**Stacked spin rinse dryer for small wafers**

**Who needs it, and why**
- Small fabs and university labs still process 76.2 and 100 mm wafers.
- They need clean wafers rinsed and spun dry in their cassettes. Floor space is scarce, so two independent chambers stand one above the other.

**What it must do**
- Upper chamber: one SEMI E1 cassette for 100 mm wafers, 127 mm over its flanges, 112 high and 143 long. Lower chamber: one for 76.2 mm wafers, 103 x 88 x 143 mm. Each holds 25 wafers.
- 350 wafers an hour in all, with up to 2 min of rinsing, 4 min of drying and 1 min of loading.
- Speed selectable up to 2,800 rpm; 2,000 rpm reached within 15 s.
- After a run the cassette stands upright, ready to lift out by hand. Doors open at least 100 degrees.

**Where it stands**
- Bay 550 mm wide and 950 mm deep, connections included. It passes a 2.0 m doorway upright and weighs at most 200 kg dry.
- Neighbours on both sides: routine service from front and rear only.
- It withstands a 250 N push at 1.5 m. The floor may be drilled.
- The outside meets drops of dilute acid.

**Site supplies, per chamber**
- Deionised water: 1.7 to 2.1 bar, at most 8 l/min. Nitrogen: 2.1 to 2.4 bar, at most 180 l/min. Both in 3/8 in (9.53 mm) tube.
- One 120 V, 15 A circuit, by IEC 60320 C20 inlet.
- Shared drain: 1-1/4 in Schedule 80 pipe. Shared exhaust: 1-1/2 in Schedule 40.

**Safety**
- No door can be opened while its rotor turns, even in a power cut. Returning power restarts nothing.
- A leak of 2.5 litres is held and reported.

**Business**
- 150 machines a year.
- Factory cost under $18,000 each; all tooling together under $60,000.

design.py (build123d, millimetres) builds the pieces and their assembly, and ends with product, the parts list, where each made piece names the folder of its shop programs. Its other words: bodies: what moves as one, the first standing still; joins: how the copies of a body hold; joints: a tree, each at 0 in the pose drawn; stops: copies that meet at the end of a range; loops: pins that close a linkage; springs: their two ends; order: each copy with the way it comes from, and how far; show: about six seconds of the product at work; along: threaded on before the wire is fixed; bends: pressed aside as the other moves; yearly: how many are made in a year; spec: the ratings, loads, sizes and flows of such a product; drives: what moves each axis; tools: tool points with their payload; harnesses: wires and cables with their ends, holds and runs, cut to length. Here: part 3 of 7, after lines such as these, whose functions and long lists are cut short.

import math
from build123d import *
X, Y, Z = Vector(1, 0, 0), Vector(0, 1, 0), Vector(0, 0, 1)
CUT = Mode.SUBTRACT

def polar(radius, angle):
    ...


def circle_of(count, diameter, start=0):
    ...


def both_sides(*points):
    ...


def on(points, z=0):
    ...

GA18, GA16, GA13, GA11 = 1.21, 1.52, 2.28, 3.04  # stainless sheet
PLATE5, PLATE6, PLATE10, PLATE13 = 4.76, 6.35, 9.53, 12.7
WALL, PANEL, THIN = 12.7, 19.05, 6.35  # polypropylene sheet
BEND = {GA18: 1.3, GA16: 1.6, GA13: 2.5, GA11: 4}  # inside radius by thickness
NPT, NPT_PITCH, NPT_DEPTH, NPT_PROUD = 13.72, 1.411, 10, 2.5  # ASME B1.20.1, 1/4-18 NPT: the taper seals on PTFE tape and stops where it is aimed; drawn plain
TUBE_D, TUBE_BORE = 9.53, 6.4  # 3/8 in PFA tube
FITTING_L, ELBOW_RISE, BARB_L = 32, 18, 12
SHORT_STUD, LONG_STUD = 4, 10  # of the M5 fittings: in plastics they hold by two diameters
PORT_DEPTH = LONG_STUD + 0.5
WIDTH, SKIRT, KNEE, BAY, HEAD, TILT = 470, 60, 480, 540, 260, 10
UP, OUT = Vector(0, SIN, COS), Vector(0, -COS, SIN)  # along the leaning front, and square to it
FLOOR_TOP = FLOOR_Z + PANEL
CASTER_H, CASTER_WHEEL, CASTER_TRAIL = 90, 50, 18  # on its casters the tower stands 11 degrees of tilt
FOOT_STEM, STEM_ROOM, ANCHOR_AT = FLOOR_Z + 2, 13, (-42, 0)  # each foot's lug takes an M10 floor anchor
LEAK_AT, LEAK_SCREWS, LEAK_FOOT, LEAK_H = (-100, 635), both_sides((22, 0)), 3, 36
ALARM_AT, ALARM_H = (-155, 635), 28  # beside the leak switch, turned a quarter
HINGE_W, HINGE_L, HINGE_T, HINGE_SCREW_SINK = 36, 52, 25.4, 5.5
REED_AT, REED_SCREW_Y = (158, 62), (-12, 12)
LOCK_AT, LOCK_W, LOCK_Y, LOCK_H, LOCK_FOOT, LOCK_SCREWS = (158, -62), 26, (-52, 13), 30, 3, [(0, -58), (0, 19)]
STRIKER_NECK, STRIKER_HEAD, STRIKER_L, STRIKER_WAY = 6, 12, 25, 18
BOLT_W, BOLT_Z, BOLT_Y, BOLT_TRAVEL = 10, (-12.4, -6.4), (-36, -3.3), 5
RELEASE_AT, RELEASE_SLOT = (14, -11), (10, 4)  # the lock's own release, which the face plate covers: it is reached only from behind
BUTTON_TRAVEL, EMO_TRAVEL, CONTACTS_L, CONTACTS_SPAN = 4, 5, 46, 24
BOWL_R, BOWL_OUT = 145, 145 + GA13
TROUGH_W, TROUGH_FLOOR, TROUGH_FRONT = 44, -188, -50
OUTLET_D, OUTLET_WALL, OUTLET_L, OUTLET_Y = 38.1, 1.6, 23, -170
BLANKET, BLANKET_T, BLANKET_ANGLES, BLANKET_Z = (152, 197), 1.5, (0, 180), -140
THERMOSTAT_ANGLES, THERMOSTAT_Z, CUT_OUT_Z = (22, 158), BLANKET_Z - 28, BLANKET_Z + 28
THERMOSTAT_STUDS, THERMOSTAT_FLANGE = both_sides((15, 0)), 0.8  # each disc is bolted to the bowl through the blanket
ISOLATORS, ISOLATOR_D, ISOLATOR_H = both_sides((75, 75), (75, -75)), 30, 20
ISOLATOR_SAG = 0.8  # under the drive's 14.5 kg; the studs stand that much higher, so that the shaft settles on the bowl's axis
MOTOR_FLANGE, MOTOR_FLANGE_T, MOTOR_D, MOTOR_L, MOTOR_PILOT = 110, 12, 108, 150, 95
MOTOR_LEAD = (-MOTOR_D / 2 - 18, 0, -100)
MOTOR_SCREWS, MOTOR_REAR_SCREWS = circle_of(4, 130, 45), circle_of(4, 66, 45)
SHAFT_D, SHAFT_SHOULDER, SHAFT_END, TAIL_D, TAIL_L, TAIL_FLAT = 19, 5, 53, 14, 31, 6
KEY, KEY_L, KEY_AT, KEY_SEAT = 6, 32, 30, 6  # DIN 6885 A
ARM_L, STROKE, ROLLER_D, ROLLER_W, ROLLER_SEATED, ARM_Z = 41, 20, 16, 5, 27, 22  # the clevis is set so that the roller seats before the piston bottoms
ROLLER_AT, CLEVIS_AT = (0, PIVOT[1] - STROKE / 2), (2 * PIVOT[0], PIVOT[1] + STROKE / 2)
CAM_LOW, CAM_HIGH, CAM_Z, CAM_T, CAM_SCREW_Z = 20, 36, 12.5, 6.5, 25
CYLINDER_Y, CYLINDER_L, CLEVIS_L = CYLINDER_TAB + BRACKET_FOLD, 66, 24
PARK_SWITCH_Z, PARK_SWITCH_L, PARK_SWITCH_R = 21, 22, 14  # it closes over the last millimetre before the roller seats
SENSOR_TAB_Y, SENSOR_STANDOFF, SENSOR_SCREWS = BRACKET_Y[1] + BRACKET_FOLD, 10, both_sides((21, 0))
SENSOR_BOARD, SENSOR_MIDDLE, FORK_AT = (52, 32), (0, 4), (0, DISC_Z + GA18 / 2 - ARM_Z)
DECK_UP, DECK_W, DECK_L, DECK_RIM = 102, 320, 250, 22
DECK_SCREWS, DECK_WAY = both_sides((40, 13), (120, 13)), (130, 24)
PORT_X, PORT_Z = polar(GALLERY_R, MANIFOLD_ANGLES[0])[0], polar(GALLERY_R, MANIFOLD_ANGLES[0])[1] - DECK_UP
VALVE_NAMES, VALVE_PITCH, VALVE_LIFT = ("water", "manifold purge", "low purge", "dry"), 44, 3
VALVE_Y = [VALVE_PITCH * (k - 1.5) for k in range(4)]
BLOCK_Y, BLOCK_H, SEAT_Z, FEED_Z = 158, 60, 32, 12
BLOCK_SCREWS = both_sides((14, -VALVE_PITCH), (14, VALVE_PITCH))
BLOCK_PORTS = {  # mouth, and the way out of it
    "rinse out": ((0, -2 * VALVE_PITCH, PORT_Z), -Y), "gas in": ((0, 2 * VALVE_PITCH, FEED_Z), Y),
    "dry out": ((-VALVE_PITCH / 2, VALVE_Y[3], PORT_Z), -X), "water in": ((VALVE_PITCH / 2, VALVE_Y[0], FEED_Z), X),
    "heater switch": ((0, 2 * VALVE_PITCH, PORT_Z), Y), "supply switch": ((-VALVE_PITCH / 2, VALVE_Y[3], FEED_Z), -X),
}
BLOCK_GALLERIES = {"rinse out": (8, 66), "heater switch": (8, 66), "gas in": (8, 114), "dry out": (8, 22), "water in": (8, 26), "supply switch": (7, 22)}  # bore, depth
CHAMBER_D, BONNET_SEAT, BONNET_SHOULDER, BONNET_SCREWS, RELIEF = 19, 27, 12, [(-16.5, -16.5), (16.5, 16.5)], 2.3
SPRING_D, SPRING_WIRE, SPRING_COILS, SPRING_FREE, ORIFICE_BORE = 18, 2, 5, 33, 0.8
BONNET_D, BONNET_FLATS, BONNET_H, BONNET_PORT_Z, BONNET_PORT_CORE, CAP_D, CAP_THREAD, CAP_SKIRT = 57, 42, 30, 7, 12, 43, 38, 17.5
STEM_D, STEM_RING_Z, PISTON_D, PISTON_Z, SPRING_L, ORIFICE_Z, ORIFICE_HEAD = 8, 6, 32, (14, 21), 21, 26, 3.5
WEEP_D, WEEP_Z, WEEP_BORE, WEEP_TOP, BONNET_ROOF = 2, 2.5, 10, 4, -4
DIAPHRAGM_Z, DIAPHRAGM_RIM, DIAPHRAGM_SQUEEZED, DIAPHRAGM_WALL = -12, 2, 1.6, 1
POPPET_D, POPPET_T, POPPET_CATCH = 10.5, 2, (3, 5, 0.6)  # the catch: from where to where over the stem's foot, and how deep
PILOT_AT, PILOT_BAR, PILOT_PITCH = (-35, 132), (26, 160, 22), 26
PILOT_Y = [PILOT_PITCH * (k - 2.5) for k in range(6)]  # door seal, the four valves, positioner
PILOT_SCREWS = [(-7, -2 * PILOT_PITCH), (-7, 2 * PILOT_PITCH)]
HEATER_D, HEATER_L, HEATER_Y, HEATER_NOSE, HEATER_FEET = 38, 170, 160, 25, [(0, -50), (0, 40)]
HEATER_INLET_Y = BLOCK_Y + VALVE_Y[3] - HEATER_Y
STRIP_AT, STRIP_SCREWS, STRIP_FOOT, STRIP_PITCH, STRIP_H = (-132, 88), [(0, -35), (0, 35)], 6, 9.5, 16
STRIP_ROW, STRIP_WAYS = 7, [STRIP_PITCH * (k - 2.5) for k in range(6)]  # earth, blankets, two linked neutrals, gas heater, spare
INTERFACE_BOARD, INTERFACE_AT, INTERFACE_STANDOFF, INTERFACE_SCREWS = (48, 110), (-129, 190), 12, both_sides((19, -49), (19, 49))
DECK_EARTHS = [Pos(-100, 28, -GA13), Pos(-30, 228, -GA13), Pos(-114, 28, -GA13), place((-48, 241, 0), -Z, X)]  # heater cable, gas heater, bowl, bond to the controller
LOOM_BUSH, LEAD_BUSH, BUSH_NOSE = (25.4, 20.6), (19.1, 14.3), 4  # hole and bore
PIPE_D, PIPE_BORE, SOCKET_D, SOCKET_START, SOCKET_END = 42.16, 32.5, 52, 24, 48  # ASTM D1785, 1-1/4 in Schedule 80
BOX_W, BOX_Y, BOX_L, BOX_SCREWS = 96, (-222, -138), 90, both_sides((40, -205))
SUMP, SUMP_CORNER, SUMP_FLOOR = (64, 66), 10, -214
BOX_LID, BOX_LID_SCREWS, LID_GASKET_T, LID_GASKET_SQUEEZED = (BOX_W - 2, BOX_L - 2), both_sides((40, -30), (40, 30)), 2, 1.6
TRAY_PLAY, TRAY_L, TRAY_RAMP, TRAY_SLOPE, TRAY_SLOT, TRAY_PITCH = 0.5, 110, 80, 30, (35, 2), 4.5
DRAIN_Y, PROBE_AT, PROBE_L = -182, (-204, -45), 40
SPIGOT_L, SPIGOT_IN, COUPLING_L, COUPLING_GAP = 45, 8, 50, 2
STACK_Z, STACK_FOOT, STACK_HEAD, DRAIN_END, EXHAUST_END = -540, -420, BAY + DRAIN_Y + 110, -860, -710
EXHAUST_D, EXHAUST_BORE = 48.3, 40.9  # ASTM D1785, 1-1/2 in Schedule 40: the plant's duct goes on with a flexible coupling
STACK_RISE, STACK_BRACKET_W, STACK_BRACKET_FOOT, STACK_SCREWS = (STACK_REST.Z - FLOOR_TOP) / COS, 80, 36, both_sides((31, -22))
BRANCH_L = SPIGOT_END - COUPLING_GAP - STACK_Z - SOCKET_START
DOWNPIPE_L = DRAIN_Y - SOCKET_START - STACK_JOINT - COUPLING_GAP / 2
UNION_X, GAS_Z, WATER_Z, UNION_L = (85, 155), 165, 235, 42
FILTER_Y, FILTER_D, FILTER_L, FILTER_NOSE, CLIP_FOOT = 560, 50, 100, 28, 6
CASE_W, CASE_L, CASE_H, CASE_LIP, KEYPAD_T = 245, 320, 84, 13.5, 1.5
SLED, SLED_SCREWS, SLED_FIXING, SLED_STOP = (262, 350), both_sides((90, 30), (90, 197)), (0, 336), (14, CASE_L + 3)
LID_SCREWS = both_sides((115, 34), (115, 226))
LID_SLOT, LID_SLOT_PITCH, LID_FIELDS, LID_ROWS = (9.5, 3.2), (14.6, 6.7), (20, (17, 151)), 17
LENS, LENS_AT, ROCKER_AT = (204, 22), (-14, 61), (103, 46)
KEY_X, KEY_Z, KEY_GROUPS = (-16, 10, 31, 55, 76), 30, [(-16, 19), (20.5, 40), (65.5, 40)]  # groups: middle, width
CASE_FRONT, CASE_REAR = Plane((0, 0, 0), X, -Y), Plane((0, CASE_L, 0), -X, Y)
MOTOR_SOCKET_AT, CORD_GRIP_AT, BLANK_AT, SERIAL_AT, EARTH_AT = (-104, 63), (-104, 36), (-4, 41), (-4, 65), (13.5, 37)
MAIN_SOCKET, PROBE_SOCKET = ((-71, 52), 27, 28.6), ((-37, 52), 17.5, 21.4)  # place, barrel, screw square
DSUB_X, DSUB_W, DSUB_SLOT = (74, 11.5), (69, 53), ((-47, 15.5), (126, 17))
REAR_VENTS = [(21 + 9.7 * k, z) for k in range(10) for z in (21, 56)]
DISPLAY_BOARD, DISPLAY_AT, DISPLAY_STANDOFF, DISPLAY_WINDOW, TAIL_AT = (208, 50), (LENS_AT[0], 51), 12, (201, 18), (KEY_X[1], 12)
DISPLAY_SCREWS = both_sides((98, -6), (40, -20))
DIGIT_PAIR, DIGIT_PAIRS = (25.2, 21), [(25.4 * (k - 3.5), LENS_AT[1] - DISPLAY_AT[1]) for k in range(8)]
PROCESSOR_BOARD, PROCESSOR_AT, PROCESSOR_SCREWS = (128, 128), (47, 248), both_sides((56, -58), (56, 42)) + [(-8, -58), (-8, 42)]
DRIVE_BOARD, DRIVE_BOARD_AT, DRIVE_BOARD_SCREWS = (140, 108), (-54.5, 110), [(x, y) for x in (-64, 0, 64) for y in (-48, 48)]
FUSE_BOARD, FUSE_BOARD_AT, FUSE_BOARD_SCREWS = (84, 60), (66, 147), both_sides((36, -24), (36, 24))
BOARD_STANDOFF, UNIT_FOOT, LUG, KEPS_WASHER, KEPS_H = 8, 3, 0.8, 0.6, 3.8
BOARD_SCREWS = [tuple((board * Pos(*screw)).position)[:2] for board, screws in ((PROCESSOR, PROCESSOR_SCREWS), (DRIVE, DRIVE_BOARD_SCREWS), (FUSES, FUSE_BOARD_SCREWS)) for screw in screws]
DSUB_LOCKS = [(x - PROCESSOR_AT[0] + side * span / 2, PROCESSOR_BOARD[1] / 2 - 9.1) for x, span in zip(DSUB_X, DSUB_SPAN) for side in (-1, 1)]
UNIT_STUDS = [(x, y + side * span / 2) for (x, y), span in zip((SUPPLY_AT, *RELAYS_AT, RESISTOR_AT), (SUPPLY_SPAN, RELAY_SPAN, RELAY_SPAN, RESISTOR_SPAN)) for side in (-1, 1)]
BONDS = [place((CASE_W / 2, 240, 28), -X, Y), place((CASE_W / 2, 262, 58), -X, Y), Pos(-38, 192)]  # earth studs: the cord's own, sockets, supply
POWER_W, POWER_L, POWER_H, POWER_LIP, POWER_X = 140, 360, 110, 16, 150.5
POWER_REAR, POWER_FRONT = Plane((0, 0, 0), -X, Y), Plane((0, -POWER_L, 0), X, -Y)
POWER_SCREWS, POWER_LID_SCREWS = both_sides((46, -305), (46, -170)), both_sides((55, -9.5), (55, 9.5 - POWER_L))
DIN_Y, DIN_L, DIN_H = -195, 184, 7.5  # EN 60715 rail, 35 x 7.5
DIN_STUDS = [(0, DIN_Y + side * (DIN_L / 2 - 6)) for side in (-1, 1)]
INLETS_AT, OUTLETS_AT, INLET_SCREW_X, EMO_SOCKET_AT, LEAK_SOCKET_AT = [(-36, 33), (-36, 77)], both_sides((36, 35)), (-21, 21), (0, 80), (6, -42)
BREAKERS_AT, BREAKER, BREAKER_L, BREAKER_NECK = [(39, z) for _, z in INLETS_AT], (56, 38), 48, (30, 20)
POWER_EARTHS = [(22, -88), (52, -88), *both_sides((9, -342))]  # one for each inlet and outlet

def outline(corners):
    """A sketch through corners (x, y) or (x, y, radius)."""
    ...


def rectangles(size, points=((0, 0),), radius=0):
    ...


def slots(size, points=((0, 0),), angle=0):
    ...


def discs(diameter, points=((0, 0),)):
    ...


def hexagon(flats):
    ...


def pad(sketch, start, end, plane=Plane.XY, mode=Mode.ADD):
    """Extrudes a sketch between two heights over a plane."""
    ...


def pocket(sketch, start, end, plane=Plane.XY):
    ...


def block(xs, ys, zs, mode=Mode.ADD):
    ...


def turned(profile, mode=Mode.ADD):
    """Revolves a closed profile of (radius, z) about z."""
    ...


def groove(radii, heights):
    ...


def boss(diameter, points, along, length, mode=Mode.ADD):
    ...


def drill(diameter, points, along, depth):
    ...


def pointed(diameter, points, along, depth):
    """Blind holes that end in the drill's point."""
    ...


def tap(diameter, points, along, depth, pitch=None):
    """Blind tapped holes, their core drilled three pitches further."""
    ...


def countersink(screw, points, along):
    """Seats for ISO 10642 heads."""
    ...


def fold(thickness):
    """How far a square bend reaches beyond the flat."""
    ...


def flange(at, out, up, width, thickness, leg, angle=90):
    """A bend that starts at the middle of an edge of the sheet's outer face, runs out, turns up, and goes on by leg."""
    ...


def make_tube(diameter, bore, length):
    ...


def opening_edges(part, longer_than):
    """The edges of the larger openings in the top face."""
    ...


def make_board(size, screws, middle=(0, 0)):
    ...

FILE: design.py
def make_sensor_board():
    return make_board(SENSOR_BOARD, SENSOR_SCREWS, SENSOR_MIDDLE)


# ---- Valves
def make_valve_deck():
    reach, flat = fold(GA13), DECK_W / 2 - fold(GA13)
    with BuildPart() as part:
        block((-flat, flat), (reach, DECK_L), (-GA13, 0))
        flange((0, reach, -GA13), -Y, Z, 2 * flat, GA13, DECK_RIM - BEND[GA13])
        for side in (-1, 1):
            flange((side * flat, (reach + DECK_L) / 2, -GA13), X * side, Z, DECK_L - reach, GA13, DECK_RIM - BEND[GA13])
        drill(6.6, [(x, 0, z) for x, z in DECK_SCREWS], Y, GA13)
        pocket(discs(5.5, [(PORT_X + x, BLOCK_Y + y) for x, y in BLOCK_SCREWS] + [(x - PORT_X, HEATER_Y + y) for x, y in HEATER_FEET]), -GA13, 0)
        pocket(discs(LEAD_BUSH[0], [DECK_WAY]), -GA13, 0)
        pocket(discs(4, [tuple(stud.position)[:2] for stud in DECK_EARTHS]), -GA13, 0)
        pocket(discs(4.2, INTERFACE_SCREWS), -GA13, 0, Plane((*INTERFACE_AT, 0)))
        pocket(discs(4.5, PILOT_SCREWS), -GA13, 0, Plane((*PILOT_AT, 0)))
        pocket(discs(5.4, STRIP_SCREWS), -GA13, 0, Plane((*STRIP_AT, 0)))
    return part.part


def make_valve_block():
    """Water and manifold purge share the rinse outlet, low purge and dry the heater's; gas comes from a gallery under the seats."""
    half, end, valves = VALVE_PITCH / 2, 2 * VALVE_PITCH, [(0, y, BLOCK_H) for y in VALVE_Y]
    with BuildPart() as part:
        block((-half, half), (-end, end), (0, BLOCK_H))
        drill(BONNET_SEAT, valves, -Z, -DIAPHRAGM_Z)
        drill(CHAMBER_D, valves, -Z, BLOCK_H - SEAT_Z)
        chamfer(opening_edges(part, BONNET_SEAT), 1)
        tap(4, [(x, valve + y, BLOCK_H) for valve in VALVE_Y for x, y in BONNET_SCREWS], -Z, 10)
        for name, valve in zip(VALVE_NAMES, valves):
            drill(TUBE_BORE, [valve], -Z, BLOCK_H - (ORIFICE_Z if "purge" in name else FEED_Z))
        drill(5, [(0, y, ORIFICE_Z) for y in VALVE_Y[1:3]], -Z, ORIFICE_Z - FEED_Z)  # for the check valve and the orifice
        for name, (bore, depth) in BLOCK_GALLERIES.items():
            mouth, out = BLOCK_PORTS[name]
            tap(NPT, [mouth], -out, NPT_DEPTH, NPT_PITCH)
            pointed(bore, [mouth], -out, depth)
        tap(5, [(-half, 0, FEED_Z)], X, PORT_DEPTH)
        drill(4.2, [(-half, 0, FEED_Z)], X, half)
        tap(5, on(BLOCK_SCREWS), Z, 11)
    return part.part


def make_valve_bonnet():
    """Guides the stem, and is the cylinder of its piston; z = 0 on the block. Its spigot clamps the diaphragm's rim, and a weep hole vents the diaphragm's dry side."""
    spigot, body, neck, half = BONNET_SEAT / 2 - 0.05, BONNET_D / 2, CAP_THREAD / 2, BONNET_FLATS / 2
    floor, shoulder, port = PISTON_Z[0] - 2, BONNET_SHOULDER, [(-half, 0, BONNET_PORT_Z)]
    foot, hollow = DIAPHRAGM_Z + DIAPHRAGM_SQUEEZED, CHAMBER_D / 2 + DIAPHRAGM_WALL
    with BuildPart() as part:
        turned([(hollow + 0.4, foot), (spigot - 0.3, foot), (spigot, foot + 0.3), (spigot, 0), (body, 0), (body, shoulder), (neck, shoulder), (neck, BONNET_H - 1), (neck - 1, BONNET_H),
                (PISTON_D / 2 + 0.5, BONNET_H), (PISTON_D / 2, BONNET_H - 1.5), (PISTON_D / 2, floor), (STEM_D / 2 + 0.5, floor), (STEM_D / 2, floor - 1.5),
                (STEM_D / 2, WEEP_TOP), (WEEP_BORE / 2, WEEP_TOP), (WEEP_BORE / 2, BONNET_ROOF), (hollow, BONNET_ROOF), (hollow, foot + 0.4)])
        groove((neck - 1.1, neck), (shoulder, shoulder + RELIEF))
        pad(rectangles((BONNET_FLATS, BONNET_FLATS)), foot, BONNET_H, mode=Mode.INTERSECT)
        pocket(discs(4.5, BONNET_SCREWS), 0, shoulder)
        drill(5, port, X, PORT_DEPTH)
        pointed(4.2, port, X, BONNET_PORT_CORE)
        drill(2, [(PORT_DEPTH + 1.2 - half, 0, floor)], -Z, floor - BONNET_PORT_Z)
        drill(WEEP_D, [(half, 0, WEEP_Z)], -X, half)
    return part.part


def make_valve_diaphragm():
    """The only wetted part that moves: a rim, a rolling fold, and a soft poppet that snaps over the stem's foot; z = 0 on the block."""
    seat, poppet, bore, chamber, rim = SEAT_Z - BLOCK_H, POPPET_D / 2, STEM_D / 2 - 0.05, CHAMBER_D / 2, BONNET_SEAT / 2 - 0.5
    foot, top, bend, (low, high, catch) = seat + POPPET_T, DIAPHRAGM_Z + DIAPHRAGM_RIM, (chamber - poppet) / 2, POPPET_CATCH
    with BuildPart() as part:
        with BuildSketch(Plane.XZ):
            with BuildLine():
                Polyline((poppet, top), (poppet, seat + 0.5), (poppet - 0.5, seat), (0, seat), (0, foot), (bore, foot), (bore, foot + low), (bore - catch, foot + low),
                         (bore - catch, foot + high - catch), (bore, foot + high), (bore, top - 2), (poppet - DIAPHRAGM_WALL, top))
                for radius in (bend, bend + DIAPHRAGM_WALL):
                    CenterArc((poppet + bend, top), radius, 0, 180)
                Polyline((chamber, top), (chamber, DIAPHRAGM_Z), (rim, DIAPHRAGM_Z), (rim, top), (chamber + DIAPHRAGM_WALL, top))
            make_face()
        revolve(axis=Axis.Z)
    return part.part


def make_valve_stem():
    """Stem and piston in one, on the diaphragm's dry side, where their rings are greased; the boss stops on the cap."""
    foot, stem, piston, (under, over) = SEAT_Z - BLOCK_H + POPPET_T, STEM_D / 2 - 0.05, PISTON_D / 2 - 0.05, PISTON_Z
    top, middle, (low, high, catch) = over + SPRING_L - VALVE_LIFT, sum(PISTON_Z) / 2, POPPET_CATCH
    with BuildPart() as part:
        turned([(0, foot), (stem - 0.3, foot), (stem, foot + 0.8), (stem, under), (piston, under), (piston, over), (5, over), (5, top), (0, top)])
        groove((stem - catch, stem), (foot + low, foot + high))
        groove((2.75, stem), (STEM_RING_Z - 1, STEM_RING_Z + 1))
        groove((PISTON_D / 2 - 1.75, piston), (middle - 1.35, middle + 1.35))
    return part.part


def make_valve_cap():
    body, thread, room, roof = CAP_D / 2, CAP_THREAD / 2, SPRING_D / 2 + 0.5, PISTON_Z[1] + SPRING_L
    with BuildPart() as part:
        turned([(thread, CAP_SKIRT), (body, CAP_SKIRT), (body, roof + 3), (body - 1, roof + 4), (0, roof + 4), (0, roof), (room, roof), (room, BONNET_H), (thread, BONNET_H)])
        groove((thread, thread + 0.3), (BONNET_H - RELIEF, BONNET_H))
        drill(2, [(6, 0, roof)], Z, 4)  # vent
    return part.part


def make_valve_spring():
    """Presses the valve shut with 82 N, against 20 N of ring friction and at most 40 N of pressure on the diaphragm."""
    return make_tube(SPRING_D, SPRING_D - 2 * SPRING_WIRE, SPRING_L)


def make_purge_orifice():
    """A slotted M5 jet, screwed down through the low purge's seat."""
    head, bore = TUBE_BORE / 2 - 0.1, ORIFICE_BORE / 2
    with BuildPart() as part:
        turned([(1, -LONG_STUD), (2, -LONG_STUD), (2.5, 0.5 - LONG_STUD), (2.5, 0), (head, 0), (head, ORIFICE_HEAD), (bore, ORIFICE_HEAD), (bore, 0.2), (1, 0)])
        groove((1.95, 2.5), (-1.6, 0))
        block((-0.6, 0.6), (-head, head), (ORIFICE_HEAD - 1.5, ORIFICE_HEAD), CUT)
    return part.part


def make_pilot_manifold():
    """Each solenoid takes gas through its stud, and gives it to the side port beside it."""
    width, length, height = PILOT_BAR
    studs, outlets = [(0, y, height) for y in PILOT_Y], [(width / 2, y, height - 5) for y in PILOT_Y]
    feed, nose = [(width / 2, BLOCK_Y - PILOT_AT[1], FEED_Z)], [(0, -length / 2, FEED_Z)]
    with BuildPart() as part:
        block((-width / 2, width / 2), (-length / 2, length / 2), (0, height))
        pointed(4.2, nose, Y, length / 2 + PILOT_Y[-1] + 3)
        drill(5, nose, Y, 6)
        tap(5, studs, -Z, 5)
        drill(3, studs, -Z, height - FEED_Z)
        drill(2, [(6.5, y, height) for y in PILOT_Y], -Z, 5)
        tap(5, outlets, -X, 5)
        tap(5, feed, -X, PORT_DEPTH)
        tap(4, on(PILOT_SCREWS), Z, 9)
    return part.part


def make_interface_board():
    """Fans the controller's ribbon out to solenoids, buttons and sensors."""
    return make_board(INTERFACE_BOARD, INTERFACE_SCREWS)

# ---- Drain
def make_drain_box():
    """The sump under its outlet keeps the probe wet; z = 0 on the mounting plate."""
    middle = [(0, -BOX_L / 2)]
    with BuildPart() as part:
        block((-BOX_W / 2, BOX_W / 2), BOX_Y, (-BOX_L, 0))
        pocket(rectangles(SUMP, middle, SUMP_CORNER), -BOX_Y[1], -SUMP_FLOOR, Plane.XZ)
        tap(4, [(x, BOX_Y[1], z - BOX_L / 2) for x, z in BOX_LID_SCREWS], -Y, 10)
        drill(38.5, [(0, OUTLET_Y, 0)], -Z, 20)
        drill(43, [(0, OUTLET_Y, 0)], -Z, 4)
        drill(PIPE_D, [(0, DRAIN_Y, -BOX_L)], Z, SPIGOT_IN)
        drill(PIPE_BORE, [(0, DRAIN_Y, -BOX_L)], Z, 20)
        drill(NPT, [(-BOX_W / 2, *PROBE_AT)], X, BOX_W / 2)
        tap(6, on(BOX_SCREWS), -Z, 15)
    return part.part


def make_chip_tray():
    """Lies in the trough, where its slotted ramp keeps a broken wafer's chips from the outlet; it is lifted out through the door by its tab."""
    flat, half, front = TROUGH_W / 2 - BEND[GA13], TROUGH_W / 2 - TRAY_PLAY, TRAY_L + fold(GA18)
    ramp = Plane(Pos(0, 0, fold(GA18)) * Rot(TRAY_SLOPE, 0, 0) * Pos(0, 0, -fold(GA18)))
    with BuildPart() as part:
        block((-flat, flat), (-TRAY_L, 0), (0, GA18))
        flange((0, -TRAY_L, 0), -Y, Z, 2 * flat, GA18, 20)
        flange((0, 0, 0), Y, Z, 2 * flat, GA18, 4, TRAY_SLOPE)
        pad(outline([(-half, 4), (half, 4), (half, TRAY_RAMP, 2), (-half, TRAY_RAMP, 2)]), 0, GA18, ramp)
        pocket(slots(TRAY_SLOT, [(0, 7 + TRAY_PITCH * k) for k in range(16)]), 0, GA18, ramp)
        pocket(slots((TRAY_L - 20, TRAY_SLOT[1]), [(7 * k, -TRAY_L / 2) for k in range(-2, 3)], 90), 0, GA18)
        pocket(slots((24, 9), [(0, 13)]), front - GA18, front, Plane.XZ)
    return part.part


def make_lid_gasket():
    with BuildPart() as part:
        pad(rectangles(BOX_LID, radius=6), 0, LID_GASKET_T)
        pocket(rectangles(SUMP, radius=SUMP_CORNER), 0, LID_GASKET_T)
        pocket(discs(4.5, BOX_LID_SCREWS), 0, LID_GASKET_T)
    return part.part


def make_drain_box_lid():
    with BuildPart() as part:
        pad(rectangles(BOX_LID, radius=6), 0, THIN)
        pocket(discs(4.5, BOX_LID_SCREWS), 0, THIN)
    return part.part


def make_pipe(length):
    return make_tube(PIPE_D, PIPE_BORE, length)


def make_drain_spigot():
    return make_pipe(SPIGOT_L)


def make_branch_pipe():
    return make_pipe(BRANCH_L)


def make_standpipe():
    return make_pipe(BAY - 2 * SOCKET_START - DOWNPIPE_L - COUPLING_GAP)


def make_downpipe():
    return make_pipe(DOWNPIPE_L)


def make_vent_pipe():
    return make_pipe(STACK_HEAD - BAY - DRAIN_Y - 2 * SOCKET_START)


def make_outlet_pipe():
    return make_pipe(STACK_Z - SOCKET_START - DRAIN_END)


def make_exhaust_pipe():
    return make_tube(EXHAUST_D, EXHAUST_BORE, STACK_Z - SOCKET_START - EXHAUST_END)


def make_stack_bracket():
    """Takes the drain stack's weight off the couplings; it leans with the stack."""
    half, heel = STACK_BRACKET_W / 2, fold(GA13) * math.tan(math.radians(90 - TILT) / 2)
    with BuildPart() as part:
        pad(outline([(-half, -heel), (-half, -STACK_BRACKET_FOOT, 5), (half, -STACK_BRACKET_FOOT, 5), (half, -heel)]), 0, GA13)
        flange((0, -heel, 0), Y, Z, STACK_BRACKET_W, GA13, 0, 90 - TILT)
        leaning = Plane((0, 0, 0), X, OUT)
        pad(outline([(-half, heel), (half, heel), (half, STACK_RISE + 32, 20), (-half, STACK_RISE + 32, 20)]), 0, GA13, leaning)
        pocket(discs(PIPE_D + 0.6, [(0, STACK_RISE + 0.3)]), 0, GA13, leaning)
        pocket(discs(6.6, STACK_SCREWS), 0, GA13)
    return part.part


# ---- Controller and power box
def tray(width, front, back, height, thickness, lip, lipped):
    """A folded tray, open at its corners; the two walls that face along lipped are turned in at the top."""
    reach, middle = fold(thickness), Vector(0, (front + back) / 2, 0)
    flat_x, flat_y = width / 2 - reach, (back - front) / 2 - reach
    block((-flat_x, flat_x), (front + reach, back - reach), (0, thickness))
    for out, flat, span in ((X, flat_x, flat_y), (-X, flat_x, flat_y), (Y, flat_y, flat_x), (-Y, flat_y, flat_x)):
        turned_in = abs(out.dot(lipped)) > 0
        flange(middle + out * flat, out, Z, 2 * span, thickness, height - reach * (2 if turned_in else 1))
        if turned_in:
            flange(middle + out * (flat + reach) + Z * (height - reach), Z, -out, 2 * span, thickness, lip - reach)


def socket_screws(socket):
    (x, y), _, square = socket
    return [(x + dx, y + dy) for dx, dy in both_sides((square / 2, square / 2), (square / 2, -square / 2))]


def make_controller_chassis():
    spare = PROBE_SOCKET[2] / 2
    with BuildPart() as part:
        tray(CASE_W, 0, CASE_L, CASE_H, GA18, CASE_LIP, X)
        pocket(discs(4.2, LID_SCREWS), CASE_H - GA18, CASE_H)
        pocket(discs(4.2, BOARD_SCREWS), 0, GA18)
        pocket(discs(4, UNIT_STUDS), 0, GA18)
        pocket(discs(5.4, SLED_SCREWS), 0, GA18)
        for bond in BONDS:
            pocket(discs(4), 0, GA18, Plane(bond))
        # Front: display, power switch, keypad tail, standoffs
        pocket(rectangles(DISPLAY_WINDOW, [LENS_AT], 1), -GA18, 0, CASE_FRONT)
        pocket(rectangles((12.9, 19.2), [ROCKER_AT]), -GA18, 0, CASE_FRONT)
        pocket(slots((24, 4), [TAIL_AT]), -GA18, 0, CASE_FRONT)
        pocket(discs(4.2, [(DISPLAY_AT[0] + x, DISPLAY_AT[1] + y) for x, y in DISPLAY_SCREWS]), -GA18, 0, CASE_FRONT)
        # Rear: sockets, spare openings, earth stud, vents
        for diameter, at in ((20.2, MOTOR_SOCKET_AT), (14, CORD_GRIP_AT), (20, BLANK_AT), (4, EARTH_AT), (MAIN_SOCKET[1] + 0.6, MAIN_SOCKET[0]), (PROBE_SOCKET[1] + 0.6, PROBE_SOCKET[0])):
            pocket(discs(diameter, [at]), -GA18, 0, CASE_REAR)
        unused = [(BLANK_AT[0] + side * spare, BLANK_AT[1] + side * spare) for side in (-1, 1)] + [(SERIAL_AT[0] + side * 12.5, SERIAL_AT[1]) for side in (-1, 1)]
        pocket(discs(3.2, socket_screws(MAIN_SOCKET) + socket_screws(PROBE_SOCKET) + unused), -GA18, 0, CASE_REAR)
        pocket(outline([(SERIAL_AT[0] + x, SERIAL_AT[1] + y, 2.5) for x, y in ((-8.5, -5.5), (8.5, -5.5), (10, 5.5), (-10, 5.5))]), -GA18, 0, CASE_REAR)
        pocket(rectangles(DSUB_SLOT[1], [DSUB_SLOT[0]], 1), -GA18, 0, CASE_REAR)
        pocket(slots((26, 3.2), REAR_VENTS, 90), -GA18, 0, CASE_REAR)
    return part.part


def make_controller_lid():
    (across, along), (first, fields), flat = LID_SLOT_PITCH, LID_FIELDS, CASE_W / 2 + 0.3 - BEND[GA18]
    vents = [(side * (first + across * (k + row % 2 / 2)), start + along * row) for side in (-1, 1) for start in fields for row in range(LID_ROWS) for k in range(6)]
    with BuildPart() as part:
        block((-flat, flat), (0, CASE_L), (0, GA18))
        for side in (-1, 1):
            flange((side * flat, CASE_L / 2, GA18), X * side, -Z, CASE_L, GA18, 8)
        pocket(discs(3.4, LID_SCREWS), 0, GA18)
        pocket(slots(LID_SLOT, vents), 0, GA18)
    return part.part


def make_controller_sled():
    with BuildPart() as part:
        pad(rectangles(SLED, [(0, SLED[1] / 2)], 3), -THIN, 0)
        pocket(discs(4.5, SLED_SCREWS), -THIN, 0)
        countersink(4, on(SLED_SCREWS, -THIN), Z)
        pocket(discs(5.5, [SLED_FIXING]), -THIN, 0)
        countersink(5, on([SLED_FIXING]), -Z)
        pocket(discs(3, [SLED_STOP]), -THIN, 0)
    return part.part


def make_display_lens():
    with BuildPart() as part:
        pad(rectangles(LENS, radius=3), 0, KEYPAD_T)
    return part.part


def make_display_board():
    return make_board(DISPLAY_BOARD, DISPLAY_SCREWS)


def make_processor_board():
    return make_board(PROCESSOR_BOARD, PROCESSOR_SCREWS + DSUB_LOCKS)


def make_motor_board():
    return make_board(DRIVE_BOARD, DRIVE_BOARD_SCREWS)


def make_fuse_board():
    return make_board(FUSE_BOARD, FUSE_BOARD_SCREWS)


def flange_screws(places):
    return [(x + dx, y) for x, y in places for dx in INLET_SCREW_X]


def make_power_box():
    with BuildPart() as part:
        tray(POWER_W, -POWER_L, 0, POWER_H, GA16, POWER_LIP, Y)
        pocket(discs(5.4, POWER_LID_SCREWS), POWER_H - GA16, POWER_H)
        pocket(discs(6.4, POWER_SCREWS), 0, GA16)
        pocket(discs(4, DIN_STUDS + POWER_EARTHS), 0, GA16)
        for wall, sockets in ((POWER_REAR, INLETS_AT), (POWER_FRONT, OUTLETS_AT)):
            pocket(rectangles((32, 24), sockets, 2), -GA16, 0, wall)
            pocket(discs(4.2, flange_screws(sockets)), -GA16, 0, wall)
        pocket(rectangles([side + 0.6 for side in BREAKER_NECK], BREAKERS_AT, 2), -GA16, 0, POWER_REAR)
        pocket(discs(3.4, flange_screws(BREAKERS_AT)), -GA16, 0, POWER_REAR)
        pocket(discs(16.2, [LEAK_SOCKET_AT]), 0, GA16)
        pocket(discs(16.2, [EMO_SOCKET_AT]), -GA16, 0, POWER_FRONT)
    return part.part


def make_power_box_lid():
    with BuildPart() as part:
        pad(rectangles((POWER_W, POWER_L), [(0, -POWER_L / 2)], 2), 0, GA16)
        pocket(discs(4.5, POWER_LID_SCREWS), 0, GA16)
        pocket(slots((60, 3.2), [(0, DIN_Y + 12 * k) for k in range(-6, 7)]), 0, GA16)
    return part.part


# ---- Standard parts
def make_cap_screw(d, length):
    head, key = {3: (5.5, 2.5), 4: (7, 3), 5: (8.5, 4), 6: (10, 5), 8: (13, 6)}[d]
    with BuildPart() as part:
        turned([(0, -length), (d / 2, -length), (d / 2, 0), (head / 2, 0), (head / 2, 0.9 * d), (0.45 * head, d), (0, d)])
        pocket(hexagon(key), 0.45 * d, d)
    return part.part


def make_button_screw(d, length):
    head, height, key = 1.9 * d if d < 6 else 1.75 * d, 0.55 * d, {4: 2.5, 5: 3, 6: 4}[d]
    with BuildPart() as part:
        turned([(0, -length), (d / 2, -length), (d / 2, 0), (head / 2, 0), (head / 2, 0.2 * height), (0.4 * head, 0.6 * height), (0.23 * head, height), (0, height)])
        pocket(hexagon(key), 0.3 * height, height)
    return part.part


def make_sunk_screw(d, length):
    with BuildPart() as part:
        turned([(0, -length), (d / 2, -length), (d / 2, -0.62 * d), (1.12 * d, 0), (0, 0)])
        pocket(hexagon({4: 2.5, 5: 3, 6: 4}[d]), -0.44 * d, 0)
    return part.part


def make_pan_screw(length):
    with BuildPart() as part:
        turned([(0, -length), (1.5, -length), (1.5, 0), (2.8, 0), (2.8, 1.1), (1.6, 2.4), (0, 2.4)])
        for size in ((3, 0.7), (0.7, 3)):
            pocket(rectangles(size), 1, 2.4)
    return part.part


def make_set_screw(d, length):
    with BuildPart() as part:
        pad(discs(d), -length, 0)
        pocket(hexagon(d / 2), -d / 2, 0)
    return part.part


def make_nut(d, flats, height):
    with BuildPart() as part:
        pad(hexagon(flats), 0, height)
        pocket(discs(d), 0, height)
    return part.part


def make_lock_nut(d=8):
    """ISO 10511."""
    flats, height, crown = {4: (7, 3.2, 5), 8: (13, 6.8, 9.2)}[d]
    nut = make_nut(d, flats, height)
    with BuildPart() as part:
        add(nut)
        turned([(d / 2, height), (0.47 * flats, height), (0.4 * flats, crown), (d / 2, crown)])
    return part.part


def make_weld_stud(d, length):
    """ISO 13918 PT, with its flange."""
    with BuildPart() as part:
        pad(discs(d), 0, length)
        pad(discs({4: 5.5, 8: 9}[d]), 0, 1.2)
    return part.part


def make_keps_nut():
    """M4, with a captive toothed washer."""
    with BuildPart() as part:
        pad(discs(8), 0, KEPS_WASHER)
        pocket(discs(1, circle_of(10, 8)), 0, KEPS_WASHER)
        pad(hexagon(7), KEPS_WASHER, KEPS_H)
        pocket(discs(4), 0, KEPS_H)
    return part.part


def make_clinch_nut(d):
    shank, body, height = {3: (4.2, 6.3, 1.5), 4: (5.4, 7.9, 2), 5: (6.4, 8.7, 2), 6: (8.7, 11, 4)}[d]
    with BuildPart() as part:
        turned([(d / 2, -0.9), (shank / 2, -0.9), (shank / 2, 0), (body / 2, 0), (body / 2, height), (d / 2, height)])
    return part.part


def make_pin(d, length):
    with BuildPart() as part:
        pad(discs(d), 0, length)
    return part.part


def make_o_ring(bore, cord):
    with BuildPart() as part:
        Torus((bore + cord) / 2, cord / 2)
    return part.part


def make_e_clip(root, outside):
    with BuildPart() as part:
        pad(discs(outside), 0, 0.7)
        pocket(discs(root), 0, 0.7)
        block((0, outside), (-0.4 * root, 0.4 * root), (0, 0.7), CUT)
    return part.part


def make_shaft_key():
    with BuildPart() as part:
        pad(slots((KEY_L, KEY)), 0, KEY)
    return part.part


# ---- Bought units
def make_screw_cap():
    with BuildPart() as part:
        turned([(0, 0), (5, 0), (5, -4), (6.05, -4), (6.05, 0), (7.5, 0), (7.5, 3.5, 3), (0, 3.5)])
    return part.part


def make_levelling_foot():
    with BuildPart() as part:
        turned([(0, 0), (25, 0), (25, 6), (10, 16), (6, 16), (6, FOOT_STEM), (0, FOOT_STEM)])
        pad(slots((30 - ANCHOR_AT[0], 30), [(ANCHOR_AT[0] / 2, 0)]), 0, 6)
        pocket(discs(11, [ANCHOR_AT]), 0, 6)
        pad(hexagon(14), 16, 24)
    return part.part


def make_leak_switch():
    """Water reaches the float in its cup through the slot underneath."""
    with BuildPart() as part:
        pad(slots((56, 14)), 0, LEAK_FOOT)
        turned([(0, 0), (15, 0), (15, LEAK_H - 8, 2), (5, LEAK_H - 8), (5, LEAK_H), (0, LEAK_H)])
        pocket(rectangles((12, 30)), 0, 8)
        pocket(discs(4.5, LEAK_SCREWS), 0, LEAK_FOOT)
    return part.part


def make_leak_alarm():
    """Float, battery and sounder in one case; water reaches the float through the slot underneath."""
    with BuildPart() as part:
        pad(slots((56, 14)), 0, LEAK_FOOT)
        turned([(0, 0), (15, 0), (15, ALARM_H, 2), (0, ALARM_H)])
        pocket(rectangles((12, 30)), 0, 8)
        pocket(discs(4.5, LEAK_SCREWS), 0, LEAK_FOOT)
        drill(1.5, on(circle_of(6, 12), ALARM_H), -Z, 3)
    return part.part


def make_caster_fork():
    axle = CASTER_WHEEL / 2 - CASTER_H
    with BuildPart() as part:
        turned([(0, 12), (6, 12), (6, 0), (22, 0), (24, -8), (24, -18), (0, -18)])
        for side in (-1, 1):
            pad(outline([(-18, -18), (18, -18), (CASTER_TRAIL + 10, axle - 9, 6), (CASTER_TRAIL - 10, axle - 9, 6)]), side * 13, side * 15.5, Plane.YZ)
        boss(8, [(-17, CASTER_TRAIL, axle)], X, 34)
    return part.part


def make_caster_wheel():
    with BuildPart() as part:
        turned([(4.05, -12.5), (CASTER_WHEEL / 2, -12.5, 4), (CASTER_WHEEL / 2, 12.5, 4), (4.05, 12.5)])
    return part.part


def make_motor_case():
    """z = 0 on the flange; the leads leave a box on its left side."""
    with BuildPart() as part:
        pad(rectangles((MOTOR_FLANGE, MOTOR_FLANGE), radius=6), -MOTOR_FLANGE_T, 0)
        turned([(0, 3), (MOTOR_PILOT / 2 - 0.01, 3), (MOTOR_PILOT / 2 - 0.01, 0), (MOTOR_D / 2, 0), (MOTOR_D / 2, 3 - MOTOR_L), (MOTOR_D / 2 - 3, -MOTOR_L), (0, -MOTOR_L)])
        block((MOTOR_LEAD[0], 0), (-20, 20), (MOTOR_LEAD[2] - 25, MOTOR_LEAD[2] + 25))
        pocket(discs(25.1), -MOTOR_L, 3)
        pocket(discs(9, MOTOR_SCREWS), -MOTOR_FLANGE_T, 0)
        drill(5, on(MOTOR_REAR_SCREWS, -MOTOR_L), Z, 10)
    return part.part


def make_motor_shaft():
    nose, tail, end = SHAFT_D / 2 - 0.01, TAIL_D / 2 - 0.01, -MOTOR_L - TAIL_L
    with BuildPart() as part:
        turned([(0, SHAFT_END), (nose - 0.5, SHAFT_END), (nose, SHAFT_END - 0.5), (nose, SHAFT_SHOULDER), (12.5, SHAFT_SHOULDER), (12.5, -MOTOR_L), (10, -MOTOR_L),
                (10, -MOTOR_L - CAM_Z), (tail, -MOTOR_L - CAM_Z), (tail, end + 0.5), (tail - 0.5, end), (0, end)])
        pocket(slots((KEY_L, KEY)), 0, KEY, Plane((0, KEY_SEAT, KEY_AT), Z, Y))
        block((TAIL_FLAT, TAIL_D), (-TAIL_D, TAIL_D), (end, end + 12), CUT)
        drill(6, [(0, 0, SHAFT_END)], -Z, 16)
    return part.part


def make_isolator():
    """As it stands under the drive's weight, which shears it along x."""
    with BuildPart() as part:
        pad(discs(8), -6, 0)
        loft([discs(ISOLATOR_D), Pos(ISOLATOR_SAG, 0, ISOLATOR_H) * discs(ISOLATOR_D)])
        drill(8, [(ISOLATOR_SAG, 0, ISOLATOR_H)], -Z, 8)
    return part.part


def make_cylinder_barrel():
    """ISO 6432, bore 16; z = 0 on the shoulder behind its M16 x 1.5 nose."""
    with BuildPart() as part:
        turned([(3.03, -16), (8, -16), (8, 0), (10, 0), (10, CYLINDER_L), (2.5, CYLINDER_L), (2.5, 30 + STROKE), (8, 30 + STROKE), (8, 20), (3.03, 20)])
    return part.part


def make_cylinder_rod():
    tip = CLEVIS_AT[1] + CLEVIS_L / 2 + 1 - CYLINDER_Y
    with BuildPart() as part:
        turned([(0, tip), (3, tip), (3, 20 + STROKE), (7.97, 20 + STROKE), (7.97, 30 + STROKE), (0, 30 + STROKE)])
    return part.part


def make_park_switch():
    """A reed switch, on a band round the cylinder's barrel."""
    with BuildPart() as part:
        pad(discs(22), -4, 4)
        block((10.2, PARK_SWITCH_R + 3), (-3, 3), (-PARK_SWITCH_L / 2, PARK_SWITCH_L / 2))
        pocket(discs(20), -4, 4)
    return part.part


def make_clevis():
    """DIN 71752, G 6 x 12; the pin's axis is x."""
    with BuildPart() as part:
        block((-6, 6), (-6, 6), (-7, CLEVIS_L))
        block((-3, 3), (-6, 6), (-7, CLEVIS_L / 2), CUT)
        drill(6, [(-6, 0, 0)], X, 12)
        pocket(discs(6), CLEVIS_L / 2, CLEVIS_L)
    return part.part


def make_clevis_pin():
    with BuildPart() as part:
        turned([(0, 1.5), (4.5, 1.5), (4.5, 0), (2.98, 0), (2.98, -15), (0, -15)])
        groove((2.5, 3), (-12.85, -12.1))
    return part.part


def make_optical_fork():
    with BuildPart() as part:
        block((-3, 3), (-6, 6), (0, 12))
        block((-3, 3), (-1.6, 1.6), (3, 12), CUT)
    return part.part


def make_button_body():
    with BuildPart() as part:
        turned([(0, -22), (11, -22), (11, 0), (15, 0), (15, 19), (14, 21), (11.55, 21), (11.55, 13 - BUTTON_TRAVEL), (0, 13 - BUTTON_TRAVEL)])
    return part.part


def make_button_cap():
    with BuildPart() as part:
        turned([(0, 13), (11.5, 13), (11.5, 22, 1), (0, 22)])
    return part.part


def make_contact_block(ways):
    """Its ring nut screws onto the operator from behind the plate; z = 0 on the plate. Each wire is clamped by a screw from the side."""
    terminals = [(CONTACTS_SPAN / ways * (n - (ways - 1) / 2), 0) for n in range(ways)]
    with BuildPart() as part:
        pad(discs(30), -20, 0)
        pad(rectangles((28, 30), radius=2), -CONTACTS_L, -20)
        pocket(discs(22), -19, 0)
        drill(3, on(terminals, -CONTACTS_L), Z, 9)
        drill(4.5, [(x, 15, 5 - CONTACTS_L) for x, _ in terminals], -Y, 8)
    return part.part


def make_emergency_body():
    with BuildPart() as part:
        turned([(0, -22), (11, -22), (11, 0), (24, 0), (26, 3), (26, 20), (24, 20), (24, 4), (15, 4), (15, 20 - EMO_TRAVEL), (8.05, 20 - EMO_TRAVEL), (8.05, -EMO_TRAVEL), (0, -EMO_TRAVEL)])
    return part.part


def make_emergency_mushroom():
    with BuildPart() as part:
        turned([(0, 0), (8, 0), (8, 20), (20, 20), (20, 29, 4), (0, 32)])
    return part.part


def make_reed_switch():
    with BuildPart() as part:
        block((-8.5, 8.5), (-5.5, 5.5), (-12, PLATE5 + 3))
        pad(rectangles((14, 32), radius=3), -3, 0)
        pocket(discs(3.4, [(0, y) for y in REED_SCREW_Y]), -3, 0)
    return part.part


def release_lever():
    """From where to where along y the bolt's lever lies under the lock's release slot."""
    top = RELEASE_AT[1] + RELEASE_SLOT[0] / 2 - RELEASE_SLOT[1]
    return top - 4, top


def make_door_lock():
    """z = 0 behind the face plate, the striker on z. A spring shoots its bolt and the solenoid draws it; its contact closes only with the bolt behind the striker's head."""
    half, heights = BOLT_W / 2 + 0.1, (BOLT_Z[0] - 0.1, BOLT_Z[1] + 0.1)
    with BuildPart() as part:
        block((-LOCK_W / 2, LOCK_W / 2), LOCK_Y, (-LOCK_H, 0))
        pad(rectangles((16, LOCK_Y[1] - LOCK_Y[0] + 24), [(0, sum(LOCK_Y) / 2)], 4), -LOCK_FOOT, 0)
        pocket(discs(4.5, LOCK_SCREWS), -LOCK_FOOT, 0)
        pocket(discs(STRIKER_WAY), 4 - LOCK_H, 0)
        pocket(slots(RELEASE_SLOT, [RELEASE_AT], 90), heights[0], 0)
        block((-half, half), (BOLT_Y[0], 0), heights, CUT)
        block((-half - 3, half + 3), (BOLT_Y[0] - BOLT_TRAVEL, BOLT_Y[0] + 6), heights, CUT)
        block((0, LOCK_W / 2), (release_lever()[0] - BOLT_TRAVEL - 0.5, release_lever()[1] + 0.5), heights, CUT)
    return part.part


def make_lock_bolt():
    with BuildPart() as part:
        block((-BOLT_W / 2, BOLT_W / 2), BOLT_Y, BOLT_Z)
        block((-BOLT_W / 2 - 3, BOLT_W / 2 + 3), (BOLT_Y[0], BOLT_Y[0] + 6), BOLT_Z)
        block((0, RELEASE_AT[0] + 3), release_lever(), BOLT_Z)
    return part.part


def make_door_stop():
    with BuildPart() as part:
        turned([(0, -4), (2, -4), (2, 0), (5, 0), (5, HINGE_T - PANEL, 1), (0, HINGE_T - PANEL)])
    return part.part


def make_door_striker():
    """Its cone pushes the bolt aside if the door is shut without power."""
    neck, head = STRIKER_NECK / 2, STRIKER_HEAD / 2
    with BuildPart() as part:
        turned([(0, 12), (neck, 12), (neck, -STRIKER_L), (head, -STRIKER_L), (head, -STRIKER_L - 1), (2, -STRIKER_L - 10), (0, -STRIKER_L - 10)])
        pad(hexagon(10), -4, 0)
    return part.part


def make_blanket_heater():
    """Its element runs round the holes for the thermostats' studs."""
    half, span = BLANKET[1] / 2, math.degrees(BLANKET[0] / BOWL_OUT)
    section = outline([(BOWL_OUT, -half), (BOWL_OUT + BLANKET_T, -half), (BOWL_OUT + BLANKET_T, half), (BOWL_OUT, half)])
    holes = [(0, 0, z + along - BLANKET_Z) for z in (THERMOSTAT_Z, CUT_OUT_Z) for along, _ in THERMOSTAT_STUDS]
    with BuildPart() as part:
        revolve(Plane.XZ.rotated((0, 0, -span / 2)) * section, Axis.Z, span)
        drill(6, holes, Vector(polar(1, THERMOSTAT_ANGLES[0])), BOWL_OUT + 2 * BLANKET_T)
    return part.part


def make_thermostat():
    with BuildPart() as part:
        pad(slots((40, 12)), 0, THERMOSTAT_FLANGE)
        pocket(discs(4.5, THERMOSTAT_STUDS), 0, THERMOSTAT_FLANGE)
        pad(discs(16), 0, 10)
        pad(rectangles((0.8, 6.3), both_sides((5, 0))), 10, 17)
    return part.part


def make_thermal_cut_out():
    """It stays open until the button between its tabs is pressed."""
    thermostat = make_thermostat()
    with BuildPart() as part:
        add(thermostat)
        pad(discs(3), 10, 14)
    return part.part


def flare_end(at, along, length):
    """The nut of a 3/8 in flare fitting on its nipple."""
    boss(13, [at], along, length)
    boss(19, [Vector(at) + along * (length - 17)], along, 17)


def pipe_stud():
    pad(discs(NPT), 1 - NPT_DEPTH, NPT_PROUD)


def make_pipe_plug():
    with BuildPart() as part:
        pipe_stud()
        pad(hexagon(14), NPT_PROUD, 8)
    return part.part


def make_check_valve():
    """A cartridge under the manifold purge's seat: gas passes upward, and no water down into the gas gallery."""
    with BuildPart() as part:
        turned([(1.2, -LONG_STUD), (2.5, -LONG_STUD), (2.5, 0), (3, 0), (3, ORIFICE_HEAD), (1.2, ORIFICE_HEAD)])
        pocket(hexagon(3), 1, ORIFICE_HEAD)
    return part.part


def make_tube_fitting():
    with BuildPart() as part:
        pipe_stud()
        pad(hexagon(17), NPT_PROUD, 10)
        flare_end((0, 0, 0), Z, FITTING_L)
        pocket(discs(TUBE_BORE), -NPT_DEPTH, FITTING_L)
    return part.part


def make_elbow_fitting():
    with BuildPart() as part:
        pipe_stud()
        pad(rectangles((17, 17), radius=2), NPT_PROUD, ELBOW_RISE + 8)
        flare_end((0, 0, ELBOW_RISE), X, FITTING_L)
        pocket(discs(TUBE_BORE + 0.4), -NPT_DEPTH, ELBOW_RISE + 4)
        drill(TUBE_BORE, [(0, 0, ELBOW_RISE)], X, FITTING_L)
    return part.part


def make_barb(stud, bore=2):
    with BuildPart() as part:
        pad(discs(5), -stud, 0)
        pad(hexagon(8), 0, 4)
        pad(discs(6.5), 4, BARB_L)
        pocket(discs(bore), -stud, BARB_L)
    return part.part


def make_solenoid_valve():
    with BuildPart() as part:
        turned([(0, -4), (2.5, -4), (2.5, 0), (9.5, 0), (9.5, 8), (11, 8), (11, 36), (9, 38), (0, 38)])
    return part.part


def make_pressure_switch(tabs):
    with BuildPart() as part:
        pipe_stud()
        pad(hexagon(19), NPT_PROUD, 10)
        pad(discs(22), 10, 36)
        pad(rectangles((0.8, 6.3), both_sides((5, 0))) if tabs else discs(12), 36, 44)
    return part.part


def make_gas_heater():
    """It stands on two feet at z = 0; gas enters from above and leaves at the front."""
    front, inlet = (0, -HEATER_L / 2, PORT_Z), (0, HEATER_INLET_Y, PORT_Z)
    with BuildPart() as part:
        boss(HEATER_D, [front], Y, HEATER_L)
        pad(rectangles((24, 14), HEATER_FEET), 0, PORT_Z - 12)
        flare_end(front, -Y, HEATER_NOSE)
        flare_end(inlet, Z, HEATER_D / 2 + HEATER_NOSE)
        drill(16, [Vector(front) + Y * 5], Y, HEATER_L - 15)
        drill(TUBE_BORE, [Vector(front) + Y * 5], -Y, HEATER_NOSE + 5)
        drill(TUBE_BORE, [inlet], Z, HEATER_D / 2 + HEATER_NOSE)
        drill(5, on(HEATER_FEET), Z, 12)
    return part.part


def make_terminal_strip():
    """Its spring clamps, three to a way, lie shut in behind their wire entries."""
    with BuildPart() as part:
        pad(rectangles((22, 80), radius=2), 0, STRIP_FOOT)
        pad(rectangles((22, len(STRIP_WAYS) * STRIP_PITCH + 1), radius=1), STRIP_FOOT, STRIP_H)
        pocket(discs(3.5, [(STRIP_ROW * row, y) for row in (-1, 0, 1) for y in STRIP_WAYS]), STRIP_FOOT, STRIP_H)
        pocket(discs(4.5, STRIP_SCREWS), 0, STRIP_FOOT)
    return part.part


def make_resistivity_probe():
    with BuildPart() as part:
        turned([(0, -65), (5, -65), (5, -12), (NPT / 2, -12), (NPT / 2, NPT_PROUD), (8, NPT_PROUD), (8, PROBE_L - 6), (4, PROBE_L), (0, PROBE_L)])
        pad(hexagon(19), NPT_PROUD, 10)
    return part.part


def make_drain_coupling():
    with BuildPart() as part:
        pad(discs(PIPE_D + 8), -COUPLING_L / 2, COUPLING_L / 2)
        for z in (-20, 8):
            pad(discs(PIPE_D + 10), z, z + 12)
            block((-10, 10), (PIPE_D / 2 + 3, PIPE_D / 2 + 13), (z, z + 12))
        pocket(discs(PIPE_D), -COUPLING_L / 2, COUPLING_L / 2)
    return part.part


def make_pipe_fitting(*ways, last=PIPE_D):
    """A socket each way; the last may take a larger pipe."""
    sockets = list(zip(ways, [PIPE_D] * (len(ways) - 1) + [last]))
    with BuildPart() as part:
        Box(SOCKET_D + 1, SOCKET_D + 1, SOCKET_D + 1)
        fillet(part.edges(), 16)
        for way, pipe in sockets:
            boss(SOCKET_D + pipe - PIPE_D, [way * 12], way, SOCKET_END - 12)
        Box(PIPE_BORE + 1, PIPE_BORE + 1, PIPE_BORE + 1, mode=CUT)
        for way, pipe in sockets:
            drill(PIPE_BORE, [(0, 0, 0)], way, SOCKET_START)
            drill(pipe + 0.1, [way * SOCKET_START], way, SOCKET_END - SOCKET_START)
    return part.part


def make_bulkhead_union():
    with BuildPart() as part:
        pad(discs(20), -16, 0)
        pad(hexagon(27), 0, 8)
        flare_end((0, 0, 0), Z, UNION_L)
        flare_end((0, 0, 0), -Z, UNION_L)
        pocket(discs(TUBE_BORE), -UNION_L, UNION_L)
        pocket(discs(TUBE_D + 0.2), UNION_L - 12, UNION_L)  # takes the plant's 3/8 in tube
    return part.part

def make_gas_filter():
    with BuildPart() as part:
        turned([(0, -FILTER_L / 2), (FILTER_D / 2, -FILTER_L / 2, 8), (FILTER_D / 2, FILTER_L / 2, 8), (0, FILTER_L / 2)])
        for way in (Z, -Z):
            flare_end(way * FILTER_L / 2, way, FILTER_NOSE)
        pocket(discs(TUBE_BORE), -FILTER_L, FILTER_L)
    return part.part


def make_filter_clip():
    centre = GAS_Z - FLOOR_TOP
    with BuildPart() as part:
        block((-15, 15), (-9, 9), (0, centre - 15))
        pad(discs(FILTER_D + 6, [(0, centre)]), -9, 9, Plane.XZ)
        pocket(discs(FILTER_D, [(0, centre)]), -9, 9, Plane.XZ)
        block((-FILTER_D, FILTER_D), (-9, 9), (centre + 14, centre + FILTER_D), CUT)
        pocket(discs(5.5), 0, centre)
        pocket(discs(11), CLIP_FOOT, centre)
    return part.part


def make_keypad():
    """Five embossed keys in three raised rims."""
    with BuildPart() as part:
        pad(rectangles((CASE_W - 2, CASE_H - 4), [(0, CASE_H / 2)], 2), 0, KEYPAD_T)
        pocket(rectangles((LENS[0] + 0.4, LENS[1] + 0.4), [LENS_AT], 3.2), 0, KEYPAD_T)
        pocket(rectangles((13.2, 20.4), [ROCKER_AT]), 0, KEYPAD_T)  # clears the switch's barbs
        for x, width in KEY_GROUPS:
            pad(rectangles((width, 19), [(x, KEY_Z)], 4), KEYPAD_T, KEYPAD_T + 0.4)
            pocket(rectangles((width - 2, 17), [(x, KEY_Z)], 3), KEYPAD_T, KEYPAD_T + 0.4)
        pad(discs(9, [(x, KEY_Z) for x in KEY_X]), KEYPAD_T, KEYPAD_T + 0.4)
    return part.part


def make_led_display():
    """Two characters."""
    with BuildPart() as part:
        pad(rectangles(DIGIT_PAIR), 0, 8)
    return part.part
